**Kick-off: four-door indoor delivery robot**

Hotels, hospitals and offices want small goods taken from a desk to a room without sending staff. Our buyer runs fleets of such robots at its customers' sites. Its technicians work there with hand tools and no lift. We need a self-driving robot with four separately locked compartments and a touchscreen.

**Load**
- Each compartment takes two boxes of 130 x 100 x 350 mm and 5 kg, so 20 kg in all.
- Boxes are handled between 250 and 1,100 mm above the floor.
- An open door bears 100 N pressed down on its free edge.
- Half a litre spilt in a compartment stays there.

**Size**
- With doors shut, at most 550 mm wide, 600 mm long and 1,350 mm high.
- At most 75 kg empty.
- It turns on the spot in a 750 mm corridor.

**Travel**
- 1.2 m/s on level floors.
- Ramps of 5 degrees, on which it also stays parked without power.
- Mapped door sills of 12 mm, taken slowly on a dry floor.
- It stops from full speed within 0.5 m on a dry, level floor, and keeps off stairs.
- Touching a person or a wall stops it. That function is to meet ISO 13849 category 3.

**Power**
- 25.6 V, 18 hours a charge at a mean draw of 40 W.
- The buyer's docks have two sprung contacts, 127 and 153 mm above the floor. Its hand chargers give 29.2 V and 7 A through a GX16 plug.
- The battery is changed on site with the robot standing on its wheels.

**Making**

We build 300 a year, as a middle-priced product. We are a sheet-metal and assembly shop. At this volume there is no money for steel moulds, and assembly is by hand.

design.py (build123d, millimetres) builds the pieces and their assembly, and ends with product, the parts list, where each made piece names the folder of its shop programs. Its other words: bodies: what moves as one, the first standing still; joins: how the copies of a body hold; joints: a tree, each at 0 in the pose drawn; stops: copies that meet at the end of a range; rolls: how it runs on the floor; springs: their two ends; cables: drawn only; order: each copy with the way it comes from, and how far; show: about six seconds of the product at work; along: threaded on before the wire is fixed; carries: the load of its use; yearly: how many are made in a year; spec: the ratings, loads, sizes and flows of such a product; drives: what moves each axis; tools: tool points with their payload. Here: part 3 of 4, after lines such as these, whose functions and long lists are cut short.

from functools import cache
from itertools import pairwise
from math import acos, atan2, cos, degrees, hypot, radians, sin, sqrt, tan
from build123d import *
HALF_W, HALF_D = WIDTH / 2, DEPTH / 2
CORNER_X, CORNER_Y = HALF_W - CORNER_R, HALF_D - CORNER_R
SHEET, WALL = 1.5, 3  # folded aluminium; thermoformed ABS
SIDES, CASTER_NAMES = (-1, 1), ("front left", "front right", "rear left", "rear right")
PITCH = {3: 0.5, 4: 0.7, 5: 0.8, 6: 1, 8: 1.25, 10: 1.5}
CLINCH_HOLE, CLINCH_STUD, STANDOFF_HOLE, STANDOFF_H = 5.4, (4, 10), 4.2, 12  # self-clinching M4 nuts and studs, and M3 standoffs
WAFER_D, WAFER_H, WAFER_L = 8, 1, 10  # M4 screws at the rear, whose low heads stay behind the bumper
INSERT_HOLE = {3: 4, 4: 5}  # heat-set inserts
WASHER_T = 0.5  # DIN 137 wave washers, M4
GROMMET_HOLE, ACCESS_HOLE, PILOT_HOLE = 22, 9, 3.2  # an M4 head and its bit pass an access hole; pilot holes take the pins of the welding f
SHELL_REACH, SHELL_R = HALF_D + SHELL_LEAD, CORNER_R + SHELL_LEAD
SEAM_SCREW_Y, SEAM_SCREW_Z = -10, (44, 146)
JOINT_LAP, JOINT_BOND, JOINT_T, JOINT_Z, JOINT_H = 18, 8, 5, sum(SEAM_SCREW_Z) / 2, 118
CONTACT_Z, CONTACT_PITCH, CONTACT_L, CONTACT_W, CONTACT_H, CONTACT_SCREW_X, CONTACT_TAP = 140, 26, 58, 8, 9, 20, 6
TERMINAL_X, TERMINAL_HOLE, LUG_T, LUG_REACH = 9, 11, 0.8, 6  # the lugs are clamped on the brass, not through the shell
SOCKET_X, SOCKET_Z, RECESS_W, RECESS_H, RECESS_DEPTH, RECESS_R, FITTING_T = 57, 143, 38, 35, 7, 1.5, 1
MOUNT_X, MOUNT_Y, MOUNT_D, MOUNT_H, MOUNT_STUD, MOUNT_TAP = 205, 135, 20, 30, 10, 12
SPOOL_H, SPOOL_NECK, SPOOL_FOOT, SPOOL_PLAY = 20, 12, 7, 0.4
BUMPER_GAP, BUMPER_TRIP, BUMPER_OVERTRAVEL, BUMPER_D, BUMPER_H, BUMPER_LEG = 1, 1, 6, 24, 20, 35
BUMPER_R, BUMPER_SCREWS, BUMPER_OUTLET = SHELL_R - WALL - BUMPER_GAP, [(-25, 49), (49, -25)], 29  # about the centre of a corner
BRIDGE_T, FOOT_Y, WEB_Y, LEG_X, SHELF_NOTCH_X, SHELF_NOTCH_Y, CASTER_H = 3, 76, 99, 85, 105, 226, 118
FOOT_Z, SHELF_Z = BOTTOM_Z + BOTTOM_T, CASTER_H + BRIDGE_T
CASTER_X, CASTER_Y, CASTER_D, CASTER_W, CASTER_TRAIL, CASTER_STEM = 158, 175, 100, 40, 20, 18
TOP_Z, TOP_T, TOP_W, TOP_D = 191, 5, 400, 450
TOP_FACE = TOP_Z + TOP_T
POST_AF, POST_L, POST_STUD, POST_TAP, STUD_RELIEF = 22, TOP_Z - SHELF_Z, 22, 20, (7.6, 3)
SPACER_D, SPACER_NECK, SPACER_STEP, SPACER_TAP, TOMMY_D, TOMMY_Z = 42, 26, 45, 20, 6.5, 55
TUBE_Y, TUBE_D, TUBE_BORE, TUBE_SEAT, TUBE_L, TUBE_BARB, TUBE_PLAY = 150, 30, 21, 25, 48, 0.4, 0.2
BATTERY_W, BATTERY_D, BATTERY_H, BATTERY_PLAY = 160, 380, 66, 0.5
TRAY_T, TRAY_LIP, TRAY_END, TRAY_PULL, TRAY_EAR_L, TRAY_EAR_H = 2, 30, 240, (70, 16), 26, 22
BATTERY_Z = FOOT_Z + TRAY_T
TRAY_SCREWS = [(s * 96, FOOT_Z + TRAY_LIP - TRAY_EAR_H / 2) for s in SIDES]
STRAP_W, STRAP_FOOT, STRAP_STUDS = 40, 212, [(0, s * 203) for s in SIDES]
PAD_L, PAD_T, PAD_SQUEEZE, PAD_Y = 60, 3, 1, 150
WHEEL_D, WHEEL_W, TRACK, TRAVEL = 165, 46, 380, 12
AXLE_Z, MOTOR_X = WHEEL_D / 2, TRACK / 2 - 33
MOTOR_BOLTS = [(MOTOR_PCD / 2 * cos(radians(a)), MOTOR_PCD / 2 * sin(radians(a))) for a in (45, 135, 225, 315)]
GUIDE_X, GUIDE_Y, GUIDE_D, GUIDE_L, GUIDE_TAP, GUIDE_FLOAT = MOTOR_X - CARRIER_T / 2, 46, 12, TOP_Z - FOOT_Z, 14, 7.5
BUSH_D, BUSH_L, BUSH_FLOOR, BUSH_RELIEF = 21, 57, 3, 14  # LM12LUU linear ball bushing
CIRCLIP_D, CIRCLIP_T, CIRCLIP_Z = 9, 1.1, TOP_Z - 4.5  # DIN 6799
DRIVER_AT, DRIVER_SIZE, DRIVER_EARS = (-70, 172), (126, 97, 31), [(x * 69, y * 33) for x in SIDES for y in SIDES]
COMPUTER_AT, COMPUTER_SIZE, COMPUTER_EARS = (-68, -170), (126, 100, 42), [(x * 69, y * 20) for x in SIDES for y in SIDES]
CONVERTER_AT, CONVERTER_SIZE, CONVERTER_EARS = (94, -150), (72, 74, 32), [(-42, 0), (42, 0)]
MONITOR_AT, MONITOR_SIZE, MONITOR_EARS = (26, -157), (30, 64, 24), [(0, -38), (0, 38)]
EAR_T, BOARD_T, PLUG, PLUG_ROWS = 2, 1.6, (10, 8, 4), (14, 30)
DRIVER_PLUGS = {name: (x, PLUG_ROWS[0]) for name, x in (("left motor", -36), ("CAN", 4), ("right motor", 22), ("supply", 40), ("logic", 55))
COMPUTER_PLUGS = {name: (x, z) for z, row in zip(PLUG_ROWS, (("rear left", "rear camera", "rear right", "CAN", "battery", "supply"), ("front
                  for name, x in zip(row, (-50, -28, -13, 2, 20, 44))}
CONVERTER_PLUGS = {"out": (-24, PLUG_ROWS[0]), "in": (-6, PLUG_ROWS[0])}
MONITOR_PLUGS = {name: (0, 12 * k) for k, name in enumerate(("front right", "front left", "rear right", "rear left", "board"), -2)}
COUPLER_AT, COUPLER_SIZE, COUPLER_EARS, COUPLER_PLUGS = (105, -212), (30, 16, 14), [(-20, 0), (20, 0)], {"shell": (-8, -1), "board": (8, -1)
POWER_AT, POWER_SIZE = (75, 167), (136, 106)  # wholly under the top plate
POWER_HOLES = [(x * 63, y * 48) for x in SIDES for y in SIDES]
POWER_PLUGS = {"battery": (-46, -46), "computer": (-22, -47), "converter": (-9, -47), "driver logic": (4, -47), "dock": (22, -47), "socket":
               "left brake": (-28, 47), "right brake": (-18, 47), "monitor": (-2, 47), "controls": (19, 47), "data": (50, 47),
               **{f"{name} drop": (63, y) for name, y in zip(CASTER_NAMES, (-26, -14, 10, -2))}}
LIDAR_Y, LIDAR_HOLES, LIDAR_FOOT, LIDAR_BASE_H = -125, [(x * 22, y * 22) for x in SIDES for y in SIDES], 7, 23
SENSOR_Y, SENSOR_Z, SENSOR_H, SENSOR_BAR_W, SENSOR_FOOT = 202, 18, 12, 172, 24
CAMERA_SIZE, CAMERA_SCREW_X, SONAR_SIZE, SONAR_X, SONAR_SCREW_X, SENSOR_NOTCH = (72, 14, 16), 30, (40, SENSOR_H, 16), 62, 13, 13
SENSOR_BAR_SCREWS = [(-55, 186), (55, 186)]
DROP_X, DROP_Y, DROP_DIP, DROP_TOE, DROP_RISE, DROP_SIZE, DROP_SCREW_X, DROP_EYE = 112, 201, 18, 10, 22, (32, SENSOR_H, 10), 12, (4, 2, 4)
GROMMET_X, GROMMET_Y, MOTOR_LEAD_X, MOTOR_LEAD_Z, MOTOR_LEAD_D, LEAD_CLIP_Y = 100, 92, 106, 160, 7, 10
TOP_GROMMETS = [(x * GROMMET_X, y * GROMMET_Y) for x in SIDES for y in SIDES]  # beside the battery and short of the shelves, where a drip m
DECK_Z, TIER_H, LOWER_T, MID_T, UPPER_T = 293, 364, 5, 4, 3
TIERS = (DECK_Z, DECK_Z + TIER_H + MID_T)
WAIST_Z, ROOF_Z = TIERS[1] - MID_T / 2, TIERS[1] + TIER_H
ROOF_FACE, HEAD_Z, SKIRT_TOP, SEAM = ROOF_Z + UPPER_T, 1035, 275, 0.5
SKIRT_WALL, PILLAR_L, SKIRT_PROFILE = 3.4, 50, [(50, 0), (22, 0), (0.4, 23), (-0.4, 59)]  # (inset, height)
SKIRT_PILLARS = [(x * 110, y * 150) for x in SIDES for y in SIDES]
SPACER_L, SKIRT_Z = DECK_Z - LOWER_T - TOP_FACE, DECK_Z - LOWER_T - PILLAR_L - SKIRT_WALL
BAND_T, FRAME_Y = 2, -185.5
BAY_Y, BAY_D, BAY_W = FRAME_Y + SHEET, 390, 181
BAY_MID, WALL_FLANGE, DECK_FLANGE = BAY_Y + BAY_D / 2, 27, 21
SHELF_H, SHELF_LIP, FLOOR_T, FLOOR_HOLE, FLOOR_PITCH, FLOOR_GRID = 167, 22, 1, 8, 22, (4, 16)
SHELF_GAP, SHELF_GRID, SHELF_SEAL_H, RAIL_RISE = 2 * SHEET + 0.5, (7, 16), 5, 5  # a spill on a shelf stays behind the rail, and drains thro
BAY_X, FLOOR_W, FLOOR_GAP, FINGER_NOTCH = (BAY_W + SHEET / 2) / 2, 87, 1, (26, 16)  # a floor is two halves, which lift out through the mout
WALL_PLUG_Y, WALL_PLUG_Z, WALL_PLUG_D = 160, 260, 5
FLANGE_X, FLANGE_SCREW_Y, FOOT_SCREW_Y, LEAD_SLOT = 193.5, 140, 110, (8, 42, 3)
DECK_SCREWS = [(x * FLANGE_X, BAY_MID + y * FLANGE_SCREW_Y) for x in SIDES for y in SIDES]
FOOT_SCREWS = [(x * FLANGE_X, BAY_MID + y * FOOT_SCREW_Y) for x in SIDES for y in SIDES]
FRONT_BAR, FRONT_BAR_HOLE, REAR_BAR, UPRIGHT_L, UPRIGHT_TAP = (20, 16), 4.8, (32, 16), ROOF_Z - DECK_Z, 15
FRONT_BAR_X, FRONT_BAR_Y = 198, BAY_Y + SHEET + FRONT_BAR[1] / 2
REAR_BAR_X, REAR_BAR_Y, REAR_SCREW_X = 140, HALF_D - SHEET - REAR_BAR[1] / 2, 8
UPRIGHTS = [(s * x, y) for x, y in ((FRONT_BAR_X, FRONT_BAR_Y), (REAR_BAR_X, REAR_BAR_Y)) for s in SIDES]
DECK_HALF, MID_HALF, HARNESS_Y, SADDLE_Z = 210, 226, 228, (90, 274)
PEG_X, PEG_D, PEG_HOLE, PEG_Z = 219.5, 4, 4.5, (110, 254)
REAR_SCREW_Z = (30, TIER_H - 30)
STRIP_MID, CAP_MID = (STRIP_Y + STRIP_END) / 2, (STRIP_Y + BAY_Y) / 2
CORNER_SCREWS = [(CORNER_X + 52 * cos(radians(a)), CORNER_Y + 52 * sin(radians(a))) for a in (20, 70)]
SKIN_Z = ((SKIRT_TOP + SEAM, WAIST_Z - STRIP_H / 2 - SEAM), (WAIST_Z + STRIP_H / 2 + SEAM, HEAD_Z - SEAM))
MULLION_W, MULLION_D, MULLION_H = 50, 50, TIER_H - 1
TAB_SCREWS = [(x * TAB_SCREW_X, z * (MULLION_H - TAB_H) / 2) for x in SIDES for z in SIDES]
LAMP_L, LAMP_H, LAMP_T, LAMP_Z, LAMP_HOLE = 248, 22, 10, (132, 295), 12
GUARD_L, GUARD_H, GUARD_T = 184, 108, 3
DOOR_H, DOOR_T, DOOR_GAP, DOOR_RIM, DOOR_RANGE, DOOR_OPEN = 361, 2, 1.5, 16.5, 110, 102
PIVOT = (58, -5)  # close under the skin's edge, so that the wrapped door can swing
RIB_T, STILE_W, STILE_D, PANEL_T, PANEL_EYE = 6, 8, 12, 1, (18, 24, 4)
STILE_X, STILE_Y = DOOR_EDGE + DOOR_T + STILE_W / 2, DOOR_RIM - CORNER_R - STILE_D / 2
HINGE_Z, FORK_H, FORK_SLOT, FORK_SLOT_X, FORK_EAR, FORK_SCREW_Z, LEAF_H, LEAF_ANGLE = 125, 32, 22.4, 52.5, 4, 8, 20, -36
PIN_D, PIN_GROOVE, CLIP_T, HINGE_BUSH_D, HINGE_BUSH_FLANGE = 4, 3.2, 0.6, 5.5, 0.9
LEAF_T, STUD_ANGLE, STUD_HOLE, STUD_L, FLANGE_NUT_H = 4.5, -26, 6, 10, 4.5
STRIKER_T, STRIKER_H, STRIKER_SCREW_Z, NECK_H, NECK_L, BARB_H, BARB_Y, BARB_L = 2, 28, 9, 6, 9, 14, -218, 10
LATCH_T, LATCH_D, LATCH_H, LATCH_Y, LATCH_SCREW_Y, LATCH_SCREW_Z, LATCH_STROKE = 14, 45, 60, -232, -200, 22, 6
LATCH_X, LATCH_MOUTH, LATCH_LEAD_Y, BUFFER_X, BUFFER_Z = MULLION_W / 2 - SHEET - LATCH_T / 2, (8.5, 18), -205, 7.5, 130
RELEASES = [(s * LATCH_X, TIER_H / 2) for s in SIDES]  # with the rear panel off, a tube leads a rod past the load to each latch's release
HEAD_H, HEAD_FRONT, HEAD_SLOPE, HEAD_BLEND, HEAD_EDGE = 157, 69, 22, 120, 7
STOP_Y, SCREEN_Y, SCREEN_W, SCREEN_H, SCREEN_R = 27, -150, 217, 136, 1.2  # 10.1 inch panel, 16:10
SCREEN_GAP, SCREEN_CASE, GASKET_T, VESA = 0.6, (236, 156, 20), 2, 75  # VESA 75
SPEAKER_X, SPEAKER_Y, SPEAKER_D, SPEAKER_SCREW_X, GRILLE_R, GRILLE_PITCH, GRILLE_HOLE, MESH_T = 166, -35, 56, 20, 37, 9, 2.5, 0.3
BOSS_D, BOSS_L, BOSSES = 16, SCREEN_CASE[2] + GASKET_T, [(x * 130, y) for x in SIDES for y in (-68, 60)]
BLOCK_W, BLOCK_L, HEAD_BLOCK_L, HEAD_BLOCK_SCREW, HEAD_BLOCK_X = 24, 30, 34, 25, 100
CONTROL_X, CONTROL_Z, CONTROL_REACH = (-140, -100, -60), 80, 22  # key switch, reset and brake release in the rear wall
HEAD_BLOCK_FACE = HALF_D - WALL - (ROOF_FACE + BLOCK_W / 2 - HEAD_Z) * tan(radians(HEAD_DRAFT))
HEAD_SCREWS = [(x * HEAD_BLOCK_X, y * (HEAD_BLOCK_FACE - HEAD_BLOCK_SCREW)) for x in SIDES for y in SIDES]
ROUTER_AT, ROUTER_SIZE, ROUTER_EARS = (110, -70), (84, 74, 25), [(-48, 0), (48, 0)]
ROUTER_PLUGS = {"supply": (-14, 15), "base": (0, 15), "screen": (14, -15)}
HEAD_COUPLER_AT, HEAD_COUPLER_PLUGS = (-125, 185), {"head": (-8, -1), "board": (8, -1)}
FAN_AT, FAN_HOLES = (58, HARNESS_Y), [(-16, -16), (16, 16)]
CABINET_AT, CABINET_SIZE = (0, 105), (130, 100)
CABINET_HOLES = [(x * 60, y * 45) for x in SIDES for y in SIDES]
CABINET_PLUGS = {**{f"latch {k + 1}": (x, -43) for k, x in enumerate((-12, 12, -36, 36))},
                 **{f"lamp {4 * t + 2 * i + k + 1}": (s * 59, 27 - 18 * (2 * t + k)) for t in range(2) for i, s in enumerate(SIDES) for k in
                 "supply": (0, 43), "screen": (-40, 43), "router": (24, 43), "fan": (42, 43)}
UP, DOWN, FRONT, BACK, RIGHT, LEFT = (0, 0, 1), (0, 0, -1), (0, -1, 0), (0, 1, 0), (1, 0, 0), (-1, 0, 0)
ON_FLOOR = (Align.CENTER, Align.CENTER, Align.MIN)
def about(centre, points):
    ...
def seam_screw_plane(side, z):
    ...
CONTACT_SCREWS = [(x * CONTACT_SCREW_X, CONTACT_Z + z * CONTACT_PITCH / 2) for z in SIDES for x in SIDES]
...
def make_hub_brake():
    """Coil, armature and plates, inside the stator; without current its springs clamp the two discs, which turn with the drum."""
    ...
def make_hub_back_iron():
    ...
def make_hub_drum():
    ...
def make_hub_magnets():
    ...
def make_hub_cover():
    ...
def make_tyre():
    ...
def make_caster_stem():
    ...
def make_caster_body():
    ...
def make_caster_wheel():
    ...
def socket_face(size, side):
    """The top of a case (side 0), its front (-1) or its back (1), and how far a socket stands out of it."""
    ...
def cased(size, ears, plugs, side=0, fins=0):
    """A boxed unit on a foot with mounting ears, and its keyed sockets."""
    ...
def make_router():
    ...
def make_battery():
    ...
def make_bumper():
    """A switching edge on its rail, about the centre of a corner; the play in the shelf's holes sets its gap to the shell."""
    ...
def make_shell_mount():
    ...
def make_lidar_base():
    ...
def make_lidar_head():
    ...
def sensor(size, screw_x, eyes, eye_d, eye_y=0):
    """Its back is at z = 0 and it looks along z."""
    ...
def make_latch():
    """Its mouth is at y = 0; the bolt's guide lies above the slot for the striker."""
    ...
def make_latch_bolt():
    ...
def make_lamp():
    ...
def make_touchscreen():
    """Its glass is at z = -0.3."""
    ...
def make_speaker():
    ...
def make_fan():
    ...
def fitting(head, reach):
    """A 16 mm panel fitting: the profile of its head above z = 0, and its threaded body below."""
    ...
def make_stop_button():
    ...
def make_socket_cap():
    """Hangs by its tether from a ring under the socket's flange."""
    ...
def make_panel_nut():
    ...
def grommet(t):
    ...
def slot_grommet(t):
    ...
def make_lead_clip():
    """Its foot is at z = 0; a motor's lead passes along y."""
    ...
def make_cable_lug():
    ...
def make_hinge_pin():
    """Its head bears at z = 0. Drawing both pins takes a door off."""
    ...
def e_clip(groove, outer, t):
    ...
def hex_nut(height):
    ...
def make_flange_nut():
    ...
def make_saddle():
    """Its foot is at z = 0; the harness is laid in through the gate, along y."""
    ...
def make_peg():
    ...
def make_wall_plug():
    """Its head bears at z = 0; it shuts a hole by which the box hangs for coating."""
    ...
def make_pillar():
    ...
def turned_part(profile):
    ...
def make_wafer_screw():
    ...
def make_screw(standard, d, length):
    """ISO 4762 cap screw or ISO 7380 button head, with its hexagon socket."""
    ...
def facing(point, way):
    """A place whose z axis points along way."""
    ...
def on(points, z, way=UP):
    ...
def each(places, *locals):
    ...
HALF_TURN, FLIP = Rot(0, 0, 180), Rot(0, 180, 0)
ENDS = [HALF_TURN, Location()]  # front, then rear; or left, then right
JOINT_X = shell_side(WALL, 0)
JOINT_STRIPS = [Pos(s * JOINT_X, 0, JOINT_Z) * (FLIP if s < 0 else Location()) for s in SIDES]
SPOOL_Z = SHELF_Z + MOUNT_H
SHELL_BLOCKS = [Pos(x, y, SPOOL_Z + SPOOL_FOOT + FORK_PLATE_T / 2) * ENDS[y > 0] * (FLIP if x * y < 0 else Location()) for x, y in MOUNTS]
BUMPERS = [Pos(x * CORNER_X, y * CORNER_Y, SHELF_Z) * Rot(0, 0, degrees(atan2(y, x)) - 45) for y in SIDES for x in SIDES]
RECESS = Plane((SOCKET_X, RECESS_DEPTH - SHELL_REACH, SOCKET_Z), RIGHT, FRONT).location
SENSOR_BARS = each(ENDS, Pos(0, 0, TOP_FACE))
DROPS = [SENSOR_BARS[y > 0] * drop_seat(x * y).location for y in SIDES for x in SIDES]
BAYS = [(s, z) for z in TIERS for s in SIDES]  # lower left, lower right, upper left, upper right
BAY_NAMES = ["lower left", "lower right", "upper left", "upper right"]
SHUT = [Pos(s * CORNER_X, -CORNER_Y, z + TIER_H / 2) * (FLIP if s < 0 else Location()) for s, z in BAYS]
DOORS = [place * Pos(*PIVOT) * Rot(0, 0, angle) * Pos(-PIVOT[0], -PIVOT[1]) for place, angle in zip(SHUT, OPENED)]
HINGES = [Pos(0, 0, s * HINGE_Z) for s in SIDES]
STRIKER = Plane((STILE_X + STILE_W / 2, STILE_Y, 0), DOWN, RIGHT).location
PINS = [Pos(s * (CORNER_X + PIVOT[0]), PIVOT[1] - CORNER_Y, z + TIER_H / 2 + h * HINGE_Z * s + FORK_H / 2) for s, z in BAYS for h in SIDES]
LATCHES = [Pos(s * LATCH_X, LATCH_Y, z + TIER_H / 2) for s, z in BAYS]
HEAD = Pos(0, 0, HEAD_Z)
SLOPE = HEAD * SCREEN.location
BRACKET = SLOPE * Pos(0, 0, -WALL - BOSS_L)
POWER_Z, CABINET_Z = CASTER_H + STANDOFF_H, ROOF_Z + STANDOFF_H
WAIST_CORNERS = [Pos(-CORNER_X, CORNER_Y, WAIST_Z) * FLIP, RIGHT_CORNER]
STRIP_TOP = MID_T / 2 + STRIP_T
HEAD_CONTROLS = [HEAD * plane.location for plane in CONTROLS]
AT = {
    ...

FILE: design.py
    "Converter": [Pos(*CONVERTER_AT, SHELF_Z)],
    "Shell coupler": [Pos(*COUPLER_AT, SHELF_Z)],
    "Edge monitor": [Pos(*MONITOR_AT, SHELF_Z)],
    "Unit screw, thread lock": on(REAR_EARS + FRONT_EARS, SHELF_Z + EAR_T),
    "Standoff": on(about(POWER_AT, POWER_HOLES), CASTER_H) + on(about(CABINET_AT, CABINET_HOLES), ROOF_Z),
    "Power board": [Pos(*POWER_AT, POWER_Z)],
    "Cabinet board": [Pos(*CABINET_AT, CABINET_Z)],
    "Board screw": on(about(POWER_AT, POWER_HOLES), POWER_Z + BOARD_T) + on(about(CABINET_AT, CABINET_HOLES), CABINET_Z + BOARD_T),
    "Bumper edge": BUMPERS,
    "Bumper screw": each(BUMPERS, *on(BUMPER_SCREWS, -BRIDGE_T, DOWN)),
    "Top plate": [Pos(0, 0, TOP_Z)],
    "Harness tube": [Pos(0, TUBE_Y, TOP_FACE)],
    "Plate grommet": on(TOP_GROMMETS, TOP_Z) + on([(0, HARNESS_Y)], DECK_Z - LOWER_T),
    "Deck grommet": on([(0, HARNESS_Y)], ROOF_Z),
    "Lead clip": [Pos(s * MOTOR_LEAD_X, LEAD_CLIP_Y, TOP_Z) * FLIP for s in SIDES],
    "Spacer": on(CASTERS, TOP_FACE),
    "Lidar base": [Pos(0, LIDAR_Y, TOP_FACE)],
    "Lidar head": [Pos(0, LIDAR_Y, TOP_FACE + LIDAR_BASE_H)],
    "Lidar screw": on(about((0, LIDAR_Y), LIDAR_HOLES), TOP_Z, DOWN),
    "Sensor bracket": SENSOR_BARS,
    "Sensor bracket screw": each(SENSOR_BARS, *on(SENSOR_BAR_SCREWS, SHEET)),
    "Depth camera": each(SENSOR_BARS, Plane((0, SENSOR_Y, SENSOR_Z), RIGHT, BACK).location),
    "Ultrasonic sensor": each(SENSOR_BARS, *[Plane((s * SONAR_X, SENSOR_Y, SENSOR_Z), RIGHT, BACK).location for s in SIDES]),
    "Sensor screw": each(SENSOR_BARS, *[facing((x, SENSOR_Y - SHEET, SENSOR_Z), FRONT) for x in SENSOR_SCREWS]),
    "Drop sensor": DROPS,
    "Drop sensor screw": each(DROPS, *on(DROP_SCREWS, -SHEET, DOWN)),
    "Battery tray": [Pos(0, 0, FOOT_Z)],
    "Battery": [Pos(0, 0, BATTERY_Z)],
    "Battery pad": [Pos(0, s * PAD_Y, BATTERY_Z + BATTERY_H - PAD_SQUEEZE) for s in SIDES],
    "Battery strap": [Pos(0, 0, BATTERY_Z)],
    "Strap stud": on(STRAP_STUDS, FOOT_Z),
    "Strap nut": on(STRAP_STUDS, BATTERY_Z + SHEET),
    "Tray screw, nylon patch": [facing((x, WEB_Y + TRAY_T, z), BACK) for x, z in TRAY_SCREWS],
    "Front shell": [Location()],
    "Rear shell": [HALF_TURN],
    "Joint strip": JOINT_STRIPS,
    "Seam insert": [facing((s * (JOINT_X - JOINT_T), SEAM_SCREW_Y, z), (-s, 0, 0)) for s in SIDES for z in SEAM_SCREW_Z],
    "Seam screw": [facing(seam_screw_plane(s, z).origin, (s, 0, 0)) * Pos(0, 0, 0.05) for s in SIDES for z in SEAM_SCREW_Z],
    "Shell block": SHELL_BLOCKS,
    "Shell mount": on(MOUNTS, SHELF_Z),
    "Shell spool": on(MOUNTS, SPOOL_Z),
    "Shell screw": on(MOUNTS, SPOOL_Z + SPOOL_H),
    "Contact insulator": [Plane((0, -SHELL_REACH, CONTACT_Z), RIGHT, FRONT).location],
    "Dock contact": [Plane((0, -SHELL_REACH, CONTACT_Z + s * CONTACT_PITCH / 2), RIGHT, FRONT).location for s in SIDES],
    "Contact screw": [facing((x, WALL - SHELL_REACH, z), BACK) for x, z in CONTACT_SCREWS],
    "Cable lug": [Plane((x, -SHELL_REACH, z), RIGHT, BACK).location for x, z in TERMINALS],
    "Terminal screw": [facing((x, LUG_T - SHELL_REACH, z), BACK) for x, z in TERMINALS],
    "Fitting plate": [RECESS],
    "Socket cap": [RECESS * Pos(0, 0, FITTING_T)],
    "Charging socket": [RECESS * Pos(0, 0, FITTING_T + 1)],
    "Key switch": HEAD_CONTROLS[:1],
    "Reset button": HEAD_CONTROLS[1:2],
    "Brake release button": HEAD_CONTROLS[2:],
    "Panel nut": [RECESS * Pos(0, 0, -WALL) * FLIP, facing((0, STOP_Y, HEAD_Z + HEAD_H - WALL), DOWN), *each(HEAD_CONTROLS, Pos(0, 0, -WALL) * FLIP)],
    "Lower deck": [Pos(0, 0, DECK_Z - LOWER_T)],
    "Spacer screw, thread lock": on(CASTERS, DECK_Z),
    "Sill band": [Pos(0, 0, SKIRT_TOP + SEAM)],
    "Skirt": [Pos(0, 0, SKIRT_Z)],
    "Skirt pillar": on(SKIRT_PILLARS, SKIRT_Z + SKIRT_WALL),
    "Skirt washer": on(SKIRT_PILLARS, SKIRT_Z, DOWN),
    "Skirt screw": on(SKIRT_PILLARS, SKIRT_Z - WASHER_T, DOWN),
    "Front upright": [Pos(x, y, DECK_Z) for x, y in UPRIGHTS[:2]],
    "Rear upright": [Pos(x, y, DECK_Z) for x, y in UPRIGHTS[2:]],
    "Upright screw, thread lock": on(UPRIGHTS, DECK_Z - LOWER_T, DOWN) + on(UPRIGHTS, ROOF_FACE),
    "Face frame": [Pos(0, FRAME_Y, z) for z in TIERS],
    "Skin peg": [facing((s * PEG_X, FRAME_Y, z + h), BACK) for s, z in BAYS for h in PEG_Z],
    "Frame nut": [facing((x, BAY_Y, z + TIER_H / 2 + h), BACK) for z in TIERS for x, h in TAB_SCREWS],
    "Bay wall": [Pos(s * BAY_W, BAY_MID, z) * ENDS[s > 0] for s, z in BAYS],
    "Wall nut": [place for z in TIERS for place in on(DECK_SCREWS, z + TIER_H - SHEET, DOWN)],
    "Bay back": [Pos(0, BAY_Y + BAY_D, z) for z in TIERS],
    "Harness saddle": [Plane((0, BAY_Y + BAY_D + SHEET, z + h), RIGHT, BACK).location for z in TIERS for h in SADDLE_Z],

    "Partition": [Pos(0, BAY_MID, z) for z in TIERS],
    "Shelf": [Pos(s * BAY_X, BAY_MID, z + SHELF_H) for s, z in BAYS],
    "Bay floor": [Pos(s * (BAY_X + half * (FLOOR_W + FLOOR_GAP) / 2), BAY_MID, z) for s, z in BAYS for half in SIDES],
    "Bay seal": [Pos(s * BAY_X, BAY_MID, z) * ENDS[s > 0] for s, z in BAYS],
    "Shelf seal": [Pos(s * BAY_X, BAY_MID, z + SHELF_H - 2 * SHEET - SHELF_SEAL_H / 2) * (FLIP if s < 0 else Location()) for s, z in BAYS],
    "Release tube": [facing((x, FRAME_Y, z + h), BACK) for z in TIERS for x, h in RELEASES],
    "Wall plug": [facing((s * BAY_W, BAY_MID + y * WALL_PLUG_Y, z + WALL_PLUG_Z), (-s, 0, 0)) for s, z in BAYS for y in SIDES],
    "Mullion": [Pos(0, FRAME_Y, z + TIER_H / 2) for z in TIERS],
    "Mullion screw, thread lock": [facing((x, FRAME_Y - SHEET, z + TIER_H / 2 + h), FRONT) for z in TIERS for x, h in TAB_SCREWS],
    "Wall guard": [Plane((s * BAY_W, BAY_MID, z + SHELF_H + 2 + GUARD_H / 2), BACK, (-s, 0, 0)).location for s, z in BAYS],
    "Lamp": [Plane((s * BAY_W, BAY_MID, z + h), BACK, (-s, 0, 0)).location for s, z in BAYS for h in LAMP_Z],
    "Latch": LATCHES,
    "Latch bolt": LATCHES,
    "Latch screw, thread lock": [facing((s * MULLION_W / 2, LATCH_SCREW_Y, z + TIER_H / 2 + h * LATCH_SCREW_Z), (s, 0, 0)) for s, z in BAYS for h in SIDES],
    "Door buffer": [facing((s * BUFFER_X, FRAME_Y - MULLION_D, z + TIER_H / 2 + h * BUFFER_Z), BACK) for s, z in BAYS for h in SIDES],
    "Mid deck": [Pos(0, 0, TIERS[1] - MID_T)],
    "Mid deck grommet": each([Pos(0, 0, TIERS[1] - MID_T)], *LEAD_SLOTS),
    "Top deck grommet": each([Pos(0, 0, ROOF_Z)], *LEAD_SLOTS),
    "Deck screw": on(DECK_SCREWS, TIERS[1]) + on(DECK_SCREWS, ROOF_FACE),
    "Tier screw": [place for z in TIERS for place in on(FOOT_SCREWS, z + SHEET)],
    "Waist strip": [Pos(s * STRIP_X, STRIP_MID, WAIST_Z) * ENDS[s > 0] for s in SIDES],
    "Waist cap": [Pos(s * STRIP_X, CAP_MID, WAIST_Z) * ENDS[s > 0] for s in SIDES],
    "Waist corner": WAIST_CORNERS,
    "Waist screw": on([(s * x, y) for s in SIDES for x, y in STRIP_SCREWS], WAIST_Z + STRIP_TOP) + each(WAIST_CORNERS, *on(about((-CORNER_X, -CORNER_Y), CORNER_SCREWS), STRIP_TOP)),
    "Top deck": [Pos(0, 0, ROOF_Z)],
    "Lintel band": [Pos(0, 0, ROOF_Z)],
    "Router": [Pos(*ROUTER_AT, ROOF_FACE)],
    "Router screw": on(about(ROUTER_AT, ROUTER_EARS), ROOF_FACE + EAR_T),
    "Head coupler": [Pos(*HEAD_COUPLER_AT, ROOF_FACE)],
    "Coupler screw": on(about(HEAD_COUPLER_AT, COUPLER_EARS), ROOF_FACE + EAR_T),
    "Fan": [Pos(*FAN_AT, ROOF_FACE)],
    "Fan screw": on(about(FAN_AT, FAN_HOLES), ROOF_FACE + 10),
    "Head shell": [HEAD],
    "Head block": [Pos(x, HEAD_BLOCK_FACE * (1 if y > 0 else -1), ROOF_FACE + BLOCK_W / 2) * ENDS[y > 0] for x, y in HEAD_SCREWS],
    "Head insert": on(HEAD_SCREWS, ROOF_FACE, DOWN),
    "Head screw": on(HEAD_SCREWS, ROOF_Z, DOWN),
    "Stop button": [Pos(0, STOP_Y, HEAD_Z + HEAD_H)],
    "Touchscreen": [SLOPE],
    "Screen gasket": [SLOPE * Pos(0, 0, -WALL - GASKET_T - 1)],
    "Screen boss": each([BRACKET], *on(BOSSES, 0)),
    "Boss insert": each([BRACKET], *on(BOSSES, 0, DOWN)),
    "Screen bracket": [BRACKET],
    "Screen screw": each([BRACKET], *on(VESA_HOLES + BOSSES, -SHEET, DOWN)),
    "Speaker": each([BRACKET], *[Pos(s * SPEAKER_X, SPEAKER_Y) for s in SIDES]),
    "Speaker mesh": each([SLOPE], *[Pos(s * SPEAKER_X, SPEAKER_Y, -WALL - MESH_T) for s in SIDES]),
    "Speaker screw": each([BRACKET], *on(SPEAKER_SCREWS, -SHEET, DOWN)),
    "Door skin": DOORS,
    "Door panel": DOORS,
    "Door rib": each(DOORS, *[Pos(0, 0, s * (DOOR_H - RIB_T) / 2) for s in SIDES]),
    "Door stile": each(DOORS, Pos(STILE_X, STILE_Y, 0)),
    "Striker": each(DOORS, STRIKER),
    "Striker screw, thread lock": each(DOORS, *each([STRIKER], *on([(s * STRIKER_SCREW_Z, 0) for s in SIDES], STRIKER_T))),
    "Hinge stud": each(DOORS, *each(HINGES, STUD.location)),
    "Hinge nut": each(DOORS, *each(HINGES, STUD.offset(LEAF_T).location)),
    "Hinge leaf": each(DOORS, *HINGES),
    "Hinge bush": each(each(DOORS, *HINGES), *[facing((*PIVOT, s * LEAF_H / 2), (0, 0, s)) for s in SIDES]),
    "Hinge fork": each(SHUT, *HINGES),
    "Hinge pin": PINS,
    "Pin clip": each(PINS, Pos(0, 0, -FORK_H - 0.3 - CLIP_T) * Rot(0, 0, -90)),
    "Hinge screw, thread lock": [facing((s * FRONT_BAR_X, FRONT_BAR_Y + FRONT_BAR[1] / 2, z + h), BACK) for s, z in BAYS for h in FORK_SCREW_HEIGHTS],
    **{f"{BAY_NAMES[k].capitalize()} skin": [Pos(0, 0, SKIN_Z[k // 2][0])] for k in range(4)},
    "Skin screw": [facing((s * (REAR_BAR_X + REAR_SCREW_X), HALF_D, z + h), BACK) for s, z in BAYS for h in REAR_SCREW_Z],
    "Rear panel": [Pos(0, HALF_D, 0)],
    "Rear panel screw": [facing((x, HALF_D, z), BACK) for x, z in PANEL_SCREWS],
}

SCREWS = {
    (7380, 3, 5): ["Unit screw, thread lock", "Router screw", "Coupler screw"],
    (7380, 3, 6): ["Board screw", "Sensor screw", "Drop sensor screw", "Latch screw, thread lock", "Speaker screw", "Terminal screw"],
    (7380, 3, 8): ["Contact screw", "Striker screw, thread lock", "Seam screw"],
    (7380, 3, 10): ["Lidar screw"],
    (7380, 3, 14): ["Fan screw"],
    (7380, 4, 6): ["Sensor bracket screw", "Mullion screw, thread lock"],
    (7380, 4, 8): ["Deck screw", "Tier screw", "Waist screw", "Screen screw"],
    (7380, 4, 10): ["Bumper screw", "Skirt screw", "Head screw"],
    (7380, 5, 8): ["Bridge screw, thread lock", "Tray screw, nylon patch"],
    (7380, 6, 16): ["Guide screw, thread lock", "Upright screw, thread lock"],
    (7380, 6, 30): ["Shell screw"],
    (7380, 8, 20): ["Spacer screw, thread lock"],
    (4762, 4, 30): ["Hinge screw, thread lock"],
    (4762, 6, 35): ["Motor screw, thread lock"],
}
SCREW_OF = {name: size for size, names in SCREWS.items() for name in names}


def placed(name, piece=None):
    """The copies of a piece; screws are made from their size."""
    return [place * (piece or make_screw(*SCREW_OF[name])) for place in AT[name]]


if __name__ == "__main__":
    clinch_nut = turned_part([(2, -0.9), (CLINCH_HOLE / 2, -0.9), (CLINCH_HOLE / 2, 0), (3.95, 0), (3.95, 2), (2, 2)])
    insert, wafer_screw = ring(INSERT_HOLE[4], 4, 8, -8), make_wafer_screw()
    button = fitting([(9, 0), (9, 1.5), (6, 1.5), (6, 2.5), (0, 2.5)], CONTROL_REACH)
    assembly = Compound(children=[
        *placed("Bottom plate", make_bottom_plate()),  # Bottom plate
        *placed("Caster bridge", make_caster_bridge()),  # Caster bridge
        *placed("Bridge screw, thread lock"),  # Bridge screw, thread lock
        *placed("Caster stem", make_caster_stem()),  # Caster stem
        *placed("Caster body", make_caster_body()),  # Caster body
        *placed("Caster wheel", make_caster_wheel()),  # Caster wheel
        *placed("Chassis post", make_chassis_post()),  # Chassis post
        *placed("Guide post", make_guide_post()),  # Guide post
        *placed("Guide screw, thread lock"),  # Guide screw, thread lock
        *placed("Stop ring", make_stop_ring()),  # Stop ring
        *placed("Wheel carrier", make_wheel_carrier()),  # Wheel carrier
        *placed("Guide bush", ring(BUSH_D, GUIDE_D + 0.04, BUSH_L)),  # Guide bush
        *placed("Spring", make_spring()),  # Spring
        *placed("Stop sleeve", make_stop_sleeve()),  # Stop sleeve
        *placed("Guide clip", e_clip(CIRCLIP_D, 18.5, CIRCLIP_T)),  # Guide clip
        *placed("Hub motor stator", make_hub_stator()),  # Hub motor stator
        *placed("Hub motor winding", make_hub_winding()),  # Hub motor winding
        *placed("Hub motor brake", make_hub_brake()),  # Hub motor brake
        *placed("Hub motor brake disc", ring(66, 38, HUB_DISC_T)),  # Hub motor brake disc
        *placed("Hub motor drum", make_hub_drum()),  # Hub motor drum
        *placed("Hub motor back iron", make_hub_back_iron()),  # Hub motor back iron
        *placed("Hub motor magnets", make_hub_magnets()),  # Hub motor magnets
        *placed("Hub motor cover", make_hub_cover()),  # Hub motor cover
        *placed("Tyre", make_tyre()),  # Tyre
        *placed("Hub bearing inner ring", ring(20.4, 15, 9)),  # Hub bearing inner ring
        *placed("Hub bearing outer ring", ring(32, 20.5, 9)),  # Hub bearing outer ring
        *placed("Motor screw, thread lock"),  # Motor screw, thread lock
        *placed("Servo driver", cased(DRIVER_SIZE, DRIVER_EARS, DRIVER_PLUGS, -1, 9)),  # Servo driver
        *placed("Navigation computer", cased(COMPUTER_SIZE, COMPUTER_EARS, COMPUTER_PLUGS, 1, 13)),  # Navigation computer
        *placed("Converter", cased(CONVERTER_SIZE, CONVERTER_EARS, CONVERTER_PLUGS, 1, 7)),  # Converter
        *placed("Shell coupler", cased(COUPLER_SIZE, COUPLER_EARS, COUPLER_PLUGS)),  # Shell coupler
        *placed("Edge monitor", cased(MONITOR_SIZE, MONITOR_EARS, MONITOR_PLUGS)),  # Edge monitor
        *placed("Unit screw, thread lock"),  # Unit screw, thread lock
        *placed("Standoff", ring(STANDOFF_HOLE, 3, STANDOFF_H)),  # Standoff
        *placed("Power board", make_power_board()),  # Power board
        *placed("Cabinet board", make_cabinet_board()),  # Cabinet board
        *placed("Board screw"),  # Board screw
        *placed("Bumper edge", make_bumper()),  # Bumper edge
        *placed("Bumper screw"),  # Bumper screw
        *placed("Top plate", make_top_plate()),  # Top plate
        *placed("Harness tube", make_harness_tube()),  # Harness tube
        *placed("Plate grommet", grommet(TOP_T)),  # Plate grommet
        *placed("Deck grommet", grommet(UPPER_T)),  # Deck grommet
        *placed("Lead clip", make_lead_clip()),  # Lead clip
        *placed("Spacer", make_spacer()),  # Spacer
        *placed("Lidar base", make_lidar_base()),  # Lidar base
        *placed("Lidar head", make_lidar_head()),  # Lidar head
        *placed("Lidar screw"),  # Lidar screw
        *placed("Sensor bracket", make_sensor_bracket()),  # Sensor bracket
        *placed("Sensor bracket screw"),  # Sensor bracket screw
        *placed("Depth camera", sensor(CAMERA_SIZE, CAMERA_SCREW_X, (-25, -8, 8, 25), 7)),  # Depth camera
        *placed("Ultrasonic sensor", sensor(SONAR_SIZE, SONAR_SCREW_X, (-10, 10), 10)),  # Ultrasonic sensor
        *placed("Sensor screw"),  # Sensor screw
        *placed("Drop sensor", sensor(DROP_SIZE, DROP_SCREW_X, (-DROP_EYE[0], DROP_EYE[0]), DROP_EYE[2], DROP_EYE[1])),  # Drop sensor
        *placed("Drop sensor screw"),  # Drop sensor screw
        *placed("Battery tray", make_battery_tray()),  # Battery tray
        *placed("Battery", make_battery()),  # Battery
        *placed("Battery pad", make_battery_pad()),  # Battery pad
        *placed("Battery strap", make_battery_strap()),  # Battery strap
        *placed("Strap stud", Cylinder(CLINCH_STUD[0] / 2, CLINCH_STUD[1], align=ON_FLOOR)),  # Strap stud
        *placed("Strap nut", hex_nut(5)),  # Strap nut
        *placed("Tray screw, nylon patch"),  # Tray screw, nylon patch
        *placed("Front shell", make_front_shell()),  # Front shell
        *placed("Rear shell", make_rear_shell()),  # Rear shell
        *placed("Joint strip", make_joint_strip()),  # Joint strip
        *placed("Seam insert", ring(INSERT_HOLE[3], 3, 4, -4)),  # Seam insert
        *placed("Seam screw"),  # Seam screw
        *placed("Shell block", make_shell_block()),  # Shell block
        *placed("Shell mount", make_shell_mount()),  # Shell mount
        *placed("Shell spool", make_shell_spool()),  # Shell spool
        *placed("Shell screw"),  # Shell screw
        *placed("Contact insulator", make_insulator()),  # Contact insulator
        *placed("Dock contact", make_dock_contact()),  # Dock contact
        *placed("Contact screw"),  # Contact screw
        *placed("Cable lug", make_cable_lug()),  # Cable lug
        *placed("Terminal screw"),  # Terminal screw
        *placed("Fitting plate", make_fitting_plate()),  # Fitting plate
        *placed("Socket cap", make_socket_cap()),  # Socket cap
        *placed("Charging socket", fitting([(10.8, 0), (10.8, 1.3), (9, 2.5), (9, 8), (7, 8), (7, 3), (0, 3)], 20)),  # Charging socket
        *placed("Key switch", fitting([(10, 0), (10, 1.5), (9, 2.5), (0, 2.5)], CONTROL_REACH)),  # Key switch
        *placed("Reset button", button),  # Reset button
        *placed("Brake release button", button),  # Brake release button
        *placed("Panel nut", make_panel_nut()),  # Panel nut
        *placed("Lower deck", make_lower_deck()),  # Lower deck
        *placed("Spacer screw, thread lock"),  # Spacer screw, thread lock
        *placed("Sill band", make_sill_band()),  # Sill band
        *placed("Skirt", make_skirt()),  # Skirt
        *placed("Skirt pillar", make_pillar()),  # Skirt pillar
        *placed("Skirt washer", ring(9, 4.3, WASHER_T)),  # Skirt washer
        *placed("Skirt screw"),  # Skirt screw
        *placed("Front upright", make_front_upright()),  # Front upright
        *placed("Rear upright", make_rear_upright()),  # Rear upright
        *placed("Upright screw, thread lock"),  # Upright screw, thread lock
        *placed("Face frame", make_face_frame()),  # Face frame
        *placed("Skin peg", make_peg()),  # Skin peg
        *placed("Frame nut", clinch_nut),  # Frame nut
        *placed("Bay wall", make_bay_wall()),  # Bay wall
        *placed("Wall nut", clinch_nut),  # Wall nut
        *placed("Bay back", make_bay_back()),  # Bay back
        *placed("Harness saddle", make_saddle()),  # Harness saddle
        *placed("Partition", make_partition()),  # Partition
        *placed("Shelf", make_shelf()),  # Shelf
        *placed("Bay floor", make_bay_floor()),  # Bay floor
        *placed("Bay seal", make_bay_seal()),  # Bay seal
        *placed("Shelf seal", make_shelf_seal()),  # Shelf seal
        *placed("Release tube", make_release_tube()),  # Release tube
        *placed("Wall plug", make_wall_plug()),  # Wall plug
        *placed("Mullion", make_mullion()),  # Mullion
        *placed("Mullion screw, thread lock"),  # Mullion screw, thread lock
        *placed("Wall guard", make_wall_guard()),  # Wall guard
        *placed("Lamp", make_lamp()),  # Lamp
        *placed("Latch", make_latch()),  # Latch
        *placed("Latch bolt", make_latch_bolt()),  # Latch bolt
        *placed("Latch screw, thread lock"),  # Latch screw, thread lock
        *placed("Door buffer", turned_part([(0, -3), (4.2, -3), (5, 0), (0, 0)])),  # Door buffer
        *placed("Mid deck", make_mid_deck()),  # Mid deck
        *placed("Deck screw"),  # Deck screw
        *placed("Tier screw"),  # Tier screw
        *placed("Mid deck grommet", slot_grommet(MID_T)),  # Mid deck grommet
        *placed("Top deck grommet", slot_grommet(UPPER_T)),  # Top deck grommet
        *placed("Waist strip", make_waist_strip()),  # Waist strip
        *placed("Waist cap", make_waist_cap()),  # Waist cap
        *placed("Waist corner", make_waist_corner()),  # Waist corner
        *placed("Waist screw"),  # Waist screw
        *placed("Top deck", make_top_deck()),  # Top deck
        *placed("Lintel band", make_lintel_band()),  # Lintel band
        *placed("Router", make_router()),  # Router
        *placed("Router screw"),  # Router screw
        *placed("Head coupler", cased(COUPLER_SIZE, COUPLER_EARS, HEAD_COUPLER_PLUGS)),  # Head coupler
        *placed("Coupler screw"),  # Coupler screw
        *placed("Fan", make_fan()),  # Fan
        *placed("Fan screw"),  # Fan screw
        *placed("Head shell", make_head_shell()),  # Head shell
        *placed("Head block", make_head_block()),  # Head block
        *placed("Head insert", insert),  # Head insert
        *placed("Head screw"),  # Head screw
        *placed("Stop button", make_stop_button()),  # Stop button
        *placed("Touchscreen", make_touchscreen()),  # Touchscreen
        *placed("Screen gasket", make_screen_gasket()),  # Screen gasket
        *placed("Screen boss", make_screen_boss()),  # Screen boss
        *placed("Boss insert", insert),  # Boss insert
        *placed("Screen bracket", make_screen_bracket()),  # Screen bracket
        *placed("Screen screw"),  # Screen screw
        *placed("Speaker", make_speaker()),  # Speaker
        *placed("Speaker mesh", turned_part([(0, 0), (GRILLE_R + 3, 0), (GRILLE_R + 3, MESH_T), (0, MESH_T)])),  # Speaker mesh
        *placed("Speaker screw"),  # Speaker screw
        *placed("Door skin", make_door_skin()),  # Door skin
        *placed("Door panel", make_door_panel()),  # Door panel
        *placed("Door rib", make_door_rib()),  # Door rib
        *placed("Door stile", make_door_stile()),  # Door stile
        *placed("Striker", make_striker()),  # Striker
        *placed("Striker screw, thread lock"),  # Striker screw, thread lock
        *placed("Hinge leaf", make_hinge_leaf()),  # Hinge leaf
        *placed("Hinge stud", turned_part([(0, 0.05), (2.75, 0.05), (2.75, 0.8), (2, 0.8), (2, STUD_L), (0, STUD_L)])),  # Hinge stud
        *placed("Hinge nut", make_flange_nut()),  # Hinge nut
        *placed("Hinge bush", turned_part([(PIN_D / 2 + 0.04, -6), (HINGE_BUSH_D / 2, -6), (HINGE_BUSH_D / 2, 0), (4, 0), (4, HINGE_BUSH_FLANGE), (PIN_D / 2 + 0.04, HINGE_BUSH_FLANGE)])),  # Hinge bush
        *placed("Hinge fork", make_hinge_fork()),  # Hinge fork
        *placed("Hinge pin", make_hinge_pin()),  # Hinge pin
        *placed("Pin clip", e_clip(PIN_GROOVE, 7, CLIP_T)),  # Pin clip
        *placed("Hinge screw, thread lock"),  # Hinge screw, thread lock
        *placed("Lower left skin", make_lower_left_skin()),  # Lower left skin
        *placed("Lower right skin", make_lower_right_skin()),  # Lower right skin
        *placed("Upper left skin", make_upper_left_skin()),  # Upper left skin
        *placed("Upper right skin", make_upper_right_skin()),  # Upper right skin
        *placed("Skin screw", wafer_screw),  # Skin screw
        *placed("Rear panel", make_rear_panel()),  # Rear panel
        *placed("Rear panel screw", wafer_screw),  # Rear panel screw
    ])


# ---------------------------------------------------------------- product
def names(*pieces):
    """All copies of these pieces."""
    return [f"{piece}-{k + 1}" for piece in pieces for k in range(len(AT[piece]))]


def share(count, index, *pieces):
    """The copies that fall to one of count like assemblies."""
    return [f"{piece}-{index * (n := len(AT[piece]) // count) + k + 1}" for piece in pieces for k in range(len(AT[piece]) // count)]


def put(copies, way, travel, **more):
    return {"put": copies, "from": way, "travel": travel, **more}


def axial(copies, travel=40, sense=1):
    """Steps that bring each copy in along its own axis."""
    ways = {}
    for copy in copies:
        piece, _, number = copy.rpartition("-")
        ways.setdefault(tuple(round(sense * v, 4) + 0 for v in Plane(AT[piece][int(number) - 1]).z_dir), []).append(copy)
    return [put(some, way, travel) for way, some in ways.items()]


def group(name, steps, way, travel, **more):
    return [{"group": name, "steps": steps}, put([f"@{name}"], way, travel, **more)]


def first(copy):
    return {"put": [copy]}


def joined(these, those, how):
    """Joins each of these to its share of those."""
    return [[copy, those[k * len(those) // len(these)], how] for k, copy in enumerate(these)]


def lead(d, finish, *corners):
    """A cable through corners (x, y, z), or (x, y, z, body), bent at more than three diameters' radius."""
    points, through = [Vector(c[:3]) for c in corners], []
    bodies = [c[3] if len(c) > 3 else "frame" for c in corners]
    ways = [(b - a).normalized() for a, b in pairwise(points)]
    through.append([bodies[0], points[0], ways[0]])
    for k, (a, b) in enumerate(pairwise(ways), 1):
        back = 3.3 * d * tan(radians(a.get_angle(b)) / 2)
        through += [[bodies[k], points[k] - a * back, a], [bodies[k], points[k] + b * back, b]]
    through.append([bodies[-1], points[-1], ways[-1]])
    return {"d": d, "finish": finish, "through": [[body, [round(v, 2) for v in p], [round(v, 4) for v in way]] for body, p, way in through]}


UNITS = {"driver": (DRIVER_AT, SHELF_Z, socket_face(DRIVER_SIZE, -1), DRIVER_PLUGS), "computer": (COMPUTER_AT, SHELF_Z, socket_face(COMPUTER_SIZE, 1), COMPUTER_PLUGS),
         "converter": (CONVERTER_AT, SHELF_Z, socket_face(CONVERTER_SIZE, 1), CONVERTER_PLUGS), "monitor": (MONITOR_AT, SHELF_Z, socket_face(MONITOR_SIZE, 0), MONITOR_PLUGS),
         "coupler": (COUPLER_AT, SHELF_Z, socket_face(COUPLER_SIZE, 0), COUPLER_PLUGS), "head coupler": (HEAD_COUPLER_AT, ROOF_FACE, socket_face(COUPLER_SIZE, 0), HEAD_COUPLER_PLUGS),
         "router": (ROUTER_AT, ROOF_FACE, socket_face(ROUTER_SIZE, 0), ROUTER_PLUGS),
         "power": (POWER_AT, POWER_Z, (Plane.XY, BOARD_T), POWER_PLUGS), "cabinet": (CABINET_AT, CABINET_Z, (Plane.XY, BOARD_T), CABINET_PLUGS)}


def plug(unit, name, aside=0):
    at, z, (face, proud), plugs = UNITS[unit]
    return tuple(Vector(*at, z) + face.from_local_coords((plugs[name][0] + aside, plugs[name][1], proud)))


def leaving(point, y):
    """The first corners of a cable that leaves a point level, as far as y."""
    return point, (point[0], y, point[2])


def entering(point, y):
    return leaving(point, y)[::-1]


def rising(point, z):
    """The first corners of a cable that rises from a point to height z."""
    return point, (*point[:2], z)


def falling(point, z):
    return rising(point, z)[::-1]


def behind_screen(x, y, depth=0):
    return tuple((BRACKET * Pos(x, y, -depth)).position)


def made(material, finish, *pieces, **more):
    return {piece: {"folder": piece.lower().replace(" ", "_"), "material": material, "finish": finish, **more} for piece in pieces}


def bought(name, material, finish, grams, **more):
    return {"bought": name, "material": material, "finish": finish, "grams": grams, **more}


def thread(d, start, end, male=False, pitch=None):
    return {"male": male, "d": d, "pitch": pitch or PITCH[d], "from": start, "to": end}


def tapped(d, points, z0, z1):
    return [thread(d, [x, y, z0], [x, y, z1]) for x, y in points]


WHITE, GREY, BLACK, PALE, ABS_WHITE = "#ecebe9 paint", "#6a6b6a paint", "#161616 paint", "#c9ccd4 paint", "#ecebe9 plastic"
FORMING, BAR, PROFILE, STEEL, STAINLESS = "aluminium 5052-H32", "aluminium 6061-T6", "aluminium 6063-T6", "mild steel S235", "stainless steel 304"
HUB_MOTOR = "brushless hub servo motor 165 mm, 24 V 5 A, 5 N m rated, 12 N m peak, 180 rpm, N35H magnets, spring-applied twin-disc brake 8 N m at 24 V 7 W, Hall sensors, 4096-count encoder and two 6002-2RS bearings"
CASTER = f"twin-wheel swivel caster {CASTER_D} mm, M10 stem, 100 kg"
LIDAR = "360 degree lidar scanner, 25 m, 5 V 2 W, brushless motor with encoder"
LATCH = "solenoid cabinet latch 12 V 0.6 A, sprung bolt, push-out spring, door switch and manual release"
FITTING_THREAD = [thread(16, [0, 0, 0], [0, 0, -14], True, 1)]
SKINS = [f"{bay.capitalize()} skin" for bay in BAY_NAMES]

PIECES = {
    **made("ABS", ABS_WHITE, "Front shell", "Rear shell", "Skirt", "Head shell", "Joint strip", "Shell block", "Head block", "Screen boss", "Contact insulator", "Wall guard"),
    **made(STEEL, BLACK, "Bottom plate", "Caster bridge", "Battery tray"),
    **made("steel DC01", BLACK, "Battery strap", "Sensor bracket"),
    **made("free-cutting steel 11SMnPb30", "zinc steel", "Chassis post", threads=[thread(10, [0, 0, POST_L + STUD_RELIEF[1]], [0, 0, POST_L + POST_STUD], True), thread(10, [0, 0, 0], [0, 0, POST_TAP])]),
    **made(BAR, "#2c2c2e anodised aluminium", "Spacer", threads=[thread(10, [0, 0, 0], [0, 0, SPACER_TAP]), thread(8, [0, 0, SPACER_L], [0, 0, SPACER_L - SPACER_TAP])]),
    **made(BAR, "black anodised aluminium", "Top plate"),
    **made(BAR, "aluminium", "Wheel carrier", "Front upright", "Rear upright"),
    **made(PROFILE, "aluminium", "Hinge fork", "Hinge leaf", "Release tube"),
    **made(PROFILE, WHITE, "Waist strip", "Waist cap"),
    **made(PROFILE, PALE, "Door stile"),
    **made("PA12", WHITE, "Waist corner"),
    **made("hardened shaft steel", "steel", "Guide post"),
    **made("spring steel", "blackened steel", "Spring"),
    **made("acetal (POM)", "black plastic", "Stop sleeve", "Harness tube", "Shell spool"),
    **made("rubber NR", "black rubber", "Stop ring"),
    **made("foam", "black foam", "Battery pad", "Screen gasket"),
    **made("brass C360", "nickel", "Dock contact"),
    **made(STAINLESS, "stainless steel", "Fitting plate", "Bay floor"),
    **made("stainless steel 420", "stainless steel", "Striker"),

    **made(FORMING, WHITE, "Lower deck", "Mid deck", "Top deck", "Sill band", "Lintel band", "Rear panel", *SKINS),
    **made(FORMING, PALE, "Face frame", "Bay wall", "Bay back", "Partition", "Shelf", "Mullion", "Door rib"),
    **made(FORMING, "#92949c paint", "Door panel"),
    **made(FORMING, GREY, "Door skin"),
    **made(FORMING, "aluminium", "Screen bracket"),
    **made("FR4", "green", "Power board", "Cabinet board"),
    **{name: {"bought": f"ISO{standard} M{d}x{length}"} for name, (standard, d, length) in SCREW_OF.items()},
    **dict.fromkeys(("Skin screw", "Rear panel screw"), bought(f"ultra-low-head socket screw M4 x {WAFER_L}, head {WAFER_D} x {WAFER_H}", STAINLESS, "stainless steel", 1.3, threads=[thread(4, [0, 0, 0], [0, 0, -WAFER_L], True)])),
    **dict.fromkeys(("Wall nut", "Frame nut"), {"bought": "CLINCH M4"}),
    "Strap stud": {"bought": "STUD M{}x{}".format(*CLINCH_STUD)},
    "Strap nut": {"bought": "ISO10511 M4"},
    **dict.fromkeys(("Head insert", "Boss insert"), {"bought": "INSERT M4x8"}),
    "Skirt washer": {"bought": "DIN137 M4"},
    "Seam insert": {"bought": "INSERT M3x4"},
    "Standoff": {"bought": f"STANDOFF M3x{STANDOFF_H}"},
    "Pin clip": {"bought": f"DIN6799 {PIN_GROOVE}"},
    "Guide clip": {"bought": f"DIN6799 {CIRCLIP_D}"},
    "Door buffer": {"bought": "FOOT 10x3"},
    "Hub motor stator": bought(HUB_MOTOR, "steel", "steel", 760, threads=tapped(6, MOTOR_BOLTS, 0, 9)),
    "Hub motor winding": bought(HUB_MOTOR, "copper", "copper", 260),
    "Hub motor brake": bought(HUB_MOTOR, "steel", "blackened steel", 450),
    "Hub motor brake disc": bought(HUB_MOTOR, "steel", "steel", 15),
    "Hub motor drum": bought(HUB_MOTOR, "aluminium", "aluminium", 345),
    "Hub motor back iron": bought(HUB_MOTOR, "steel", "steel", 220),
    "Hub motor magnets": bought(HUB_MOTOR, "steel", "nickel", 180),
    "Hub motor cover": bought(HUB_MOTOR, "aluminium", "aluminium", 110),
    "Tyre": bought(HUB_MOTOR, "rubber", "black rubber", 410),
    "Hub bearing inner ring": bought(HUB_MOTOR, "steel", "steel", 12),
    "Hub bearing outer ring": bought(HUB_MOTOR, "steel", "steel", 18),
    "Guide bush": bought(f"linear ball bushing LM12LUU, {GUIDE_D} x {BUSH_D} x {BUSH_L}, sealed and greased", "steel", "steel", 80),  # its balls close the play
    "Caster stem": bought(CASTER, "steel", "zinc steel", 60, threads=[thread(10, [0, 0, CASTER_H], [0, 0, CASTER_H + CASTER_STEM], True)]),
    "Caster body": bought(CASTER, "zinc", "black paint", 240),
    "Caster wheel": bought(CASTER, "TPU", "dark grey plastic", 260),
    "Battery": bought("LiFePO4 battery pack 25.6 V 35 Ah with protection board, thermistor and charge gauge on RS485, 40 A", "ABS", "#2b62b8 plastic", 6400),
    "Servo driver": bought("dual hub servo driver 24 V, 15 A a channel, CAN, regenerative braking, separate logic supply", "aluminium", "black anodised aluminium", 430),
    "Navigation computer": bought("fanless navigation computer 24 V 12 W with inertial unit, CAN, RS485, USB and Ethernet", "aluminium", "dark grey paint", 700),
    "Converter": bought("DC-DC converter 24 V to 12 V 6 A", "aluminium", "aluminium", 260),
    "Bumper edge": bought(f"safety edge on a rail bent to order, 8k2 end resistor, switches at {BUMPER_TRIP} mm and 10 N, {BUMPER_OVERTRAVEL} mm overtravel", "rubber", "black rubber", 85, threads=tapped(4, BUMPER_SCREWS, 0, 9)),
    "Edge monitor": bought("safety relay for four 8k2 edges, ISO 13849 category 3, two force-guided contacts 30 V 2 A, test input, 24 V 1.5 W", "PA6", "#e0b400 plastic", 80),
    "Shell mount": bought(f"cylindrical rubber mount {MOUNT_D} x {MOUNT_H}, M6 stud and M6 socket, 40 Shore A, 3.7 N/mm in shear", "rubber", "black rubber", 22,
                          threads=[thread(6, [0, 0, 0], [0, 0, -MOUNT_STUD], True), thread(6, [0, 0, MOUNT_H], [0, 0, MOUNT_H - MOUNT_TAP])]),
    "Shell coupler": bought("keyed and latched feed-through connector, 4 poles, 9 A", "PA6", "black plastic", 12),
    "Head coupler": bought("keyed and latched feed-through connector, 10 poles, 3 A", "PA6", "black plastic", 12),
    "Drop sensor": bought("time-of-flight laser distance switch, class 1, 50 to 2000 mm, 5 ms, PNP output, 24 V 0.4 W", "ABS", "black plastic", 8, threads=tapped(3, DROP_SCREWS, 0, 6)),
    "Bay seal": bought("bead of polyurethane sealant", "rubber", "light grey rubber", 9),
    "Shelf seal": bought("short bead of polyurethane sealant", "rubber", "light grey rubber", 4),
    "Wall plug": bought(f"snap-in blanking plug {WALL_PLUG_D} mm", "PA6", "white plastic", 0.2),
    "Lidar base": bought(LIDAR, "PC", "black plastic", 90, threads=tapped(3, LIDAR_HOLES, 0, LIDAR_FOOT)),
    "Lidar head": bought(LIDAR, "PC", "black plastic", 30),
    "Depth camera": bought("embedded stereo depth camera module without case, 50 mm baseline, USB 5 V 2 W", "aluminium", "black paint", 25, threads=tapped(3, [(s * CAMERA_SCREW_X, 0) for s in SIDES], 0, 6)),
    "Ultrasonic sensor": bought("ultrasonic range sensor, RS485, 5 V 0.1 W", "ABS", "black plastic", 14, threads=tapped(3, [(s * SONAR_SCREW_X, 0) for s in SIDES], 0, 6)),
    "Plate grommet": bought(f"rubber grommet {GROMMET_HOLE} x {TOP_T}", "rubber", "black rubber", 2),
    "Deck grommet": bought(f"rubber grommet {GROMMET_HOLE} x {UPPER_T}", "rubber", "black rubber", 2),
    "Mid deck grommet": bought(f"oval rubber grommet {LEAD_SLOT[0]} x {LEAD_SLOT[1]} x {MID_T}", "rubber", "black rubber", 1),
    "Top deck grommet": bought(f"oval rubber grommet {LEAD_SLOT[0]} x {LEAD_SLOT[1]} x {UPPER_T}", "rubber", "black rubber", 1),
    "Lead clip": bought(f"self-adhesive standoff cable clip {MOTOR_LEAD_D} mm", "PA6", "black plastic", 2),
    "Cable lug": bought("right-angle crimp ring terminal M3, 1.5 mm2", "copper", "tin", 1),
    "Charging socket": bought("GX16 charging socket, 2 poles, 29.2 V 7 A", "zinc", "black paint", 18, threads=FITTING_THREAD),
    "Socket cap": bought("GX16 dust cap on a tether", "rubber", "black rubber", 5),
    "Key switch": bought("key switch 16 mm, three positions (off, run, push), flat bezel, 30 V 1 A", "zinc", "chrome", 25, threads=FITTING_THREAD),
    "Reset button": bought("push button 16 mm, momentary, 1 NO contact, 30 V 2 A", "PC", "#2f6fc0 plastic", 12, threads=FITTING_THREAD),
    "Brake release button": bought("push button 16 mm, momentary, 1 NO contact, 30 V 2 A", "PC", "black plastic", 12, threads=FITTING_THREAD),
    "Stop button": bought("emergency stop button 16 mm, twist release, 3 NC contacts, 30 V 3 A", "PC", "#d0301e plastic", 25, threads=FITTING_THREAD),
    "Panel nut": bought("panel nut M16x1", "brass", "nickel", 3, threads=[thread(16, [0, 0, 0], [0, 0, 3], pitch=1)]),
    "Skirt pillar": bought(f"hexagon pillar M4 x {PILLAR_L}, male and female", "brass", "nickel", 17, threads=[thread(4, [0, 0, 0], [0, 0, 10]), thread(4, [0, 0, PILLAR_L], [0, 0, PILLAR_L + LOWER_T], True)]),
    "Harness saddle": bought("self-adhesive wire saddle 18 x 7 with a latching gate", "PA6", "white plastic", 3),
    "Skin peg": bought("self-clinching pilot pin 4 x 10", "steel", "zinc steel", 1),
    "Hinge pin": bought(f"headed hinge pin {PIN_D} g6 x {FORK_H} with ring groove, stainless, hardened to 50 HRC", "stainless steel 420", "stainless steel", 4),
    "Hinge stud": bought(f"capacitor-discharge weld stud ISO 13918 PT M4 x {STUD_L}, AlMg3", "aluminium", "aluminium", 0.4, threads=[thread(4, [0, 0, 1.5], [0, 0, STUD_L], True)]),
    "Hinge nut": bought("serrated flange lock nut M4", STAINLESS, "stainless steel", 1.3, threads=tapped(4, [(0, 0)], 0, FLANGE_NUT_H)),
    "Hinge bush": bought("flanged wrapped bush 4 x 5.5 x 6, bronze with a PTFE lining", "bronze", "bronze", 0.7),
    "Latch": bought(LATCH, "steel", "zinc steel", 120, threads=[thread(3, [-LATCH_T / 2, LATCH_SCREW_Y - LATCH_Y, s * LATCH_SCREW_Z], [LATCH_T / 2, LATCH_SCREW_Y - LATCH_Y, s * LATCH_SCREW_Z]) for s in SIDES]),
    "Latch bolt": bought(LATCH, "steel", "steel", 10),
    "Lamp": bought("LED light bar 12 V 1.5 W, cool white, self-adhesive", "PC", "#d6ebff plastic", 35),
    "Router": bought("Wi-Fi and 4G router 12 V 3 W with two antennas", "ABS", "black plastic", 220),
    "Fan": bought("fan 40 x 10, 12 V 0.8 W", "PBT-GF30", "black plastic", 15),
    "Touchscreen": bought("10.1 inch touchscreen computer 12 V 7 W, VESA 75, RS485 and Ethernet", "aluminium", "#27344a paint", 850, threads=tapped(4, VESA_HOLES, -WALL - BOSS_L, 8 - WALL - BOSS_L)),
    "Speaker mesh": bought("self-adhesive water-repellent speaker cloth 80 mm", "fabric", "#8c8e92 fabric", 0.5),
    "Speaker": bought("boxed speaker 4 ohm 3 W", "ABS", "black plastic", 60, threads=tapped(3, [(s * SPEAKER_SCREW_X, 0) for s in SIDES], 0, 6)),
}

HANDS = ("left", "right")
STATOR, ROTOR = ("Hub motor stator", "Hub motor winding", "Hub motor brake"), ("Hub motor drum", "Hub motor back iron", "Hub motor magnets", "Hub motor brake disc", "Hub motor cover", "Tyre")
DOOR_PARTS = ("Door skin", "Door panel", "Door rib", "Door stile", "Striker", "Striker screw, thread lock", "Hinge stud", "Hinge nut", "Hinge leaf", "Hinge bush")

BODIES = {
    "frame": [],
    **{f"{hand} carrier": share(2, k, "Wheel carrier", "Guide bush", "Motor screw, thread lock", "Hub bearing inner ring", *STATOR) for k, hand in enumerate(HANDS)},
    **{f"{hand} wheel": share(2, k, "Hub bearing outer ring", *ROTOR) for k, hand in enumerate(HANDS)},
    **{f"{name} caster": share(4, k, "Caster body") for k, name in enumerate(CASTER_NAMES)},
    **{f"{name} caster wheel": share(4, k, "Caster wheel") for k, name in enumerate(CASTER_NAMES)},
    **{f"{bay} door": share(4, k, *DOOR_PARTS) for k, bay in enumerate(BAY_NAMES)},
    **{f"{bay} bolt": share(4, k, "Latch bolt") for k, bay in enumerate(BAY_NAMES)},
    "lidar head": ["Lidar head-1"],
}

JOINTS, STOPS, DRIVES = [], [], []
for k, (s, hand) in enumerate(zip(SIDES, HANDS)):
    JOINTS += [{"name": f"{hand} suspension", "type": "slide", "on": "frame", "moves": f"{hand} carrier", "at": [s * GUIDE_X, 0, AXLE_Z], "axis": UP, "range": [-TRAVEL, TRAVEL]},
               {"name": f"{hand} wheel", "type": "hinge", "on": f"{hand} carrier", "moves": f"{hand} wheel", "at": [s * TRACK / 2, 0, AXLE_Z], "axis": RIGHT}]
    STOPS += [{"joint": f"{hand} suspension", "at": -TRAVEL, "between": [f"Wheel carrier-{k + 1}", f"Stop ring-{2 * k + 1}"]},
              {"joint": f"{hand} suspension", "at": TRAVEL, "between": [f"Guide bush-{2 * k + 1}", f"Stop sleeve-{2 * k + 1}"]}]
    DRIVES += [{"joint": f"{hand} wheel", "by": [f"Hub motor stator-{k + 1}", f"Hub motor magnets-{k + 1}"], "rated": 5, "peak": 12, "speed": 1080, "brake": True}]  # run at 1.2 m/s at most; the peak is an estimate
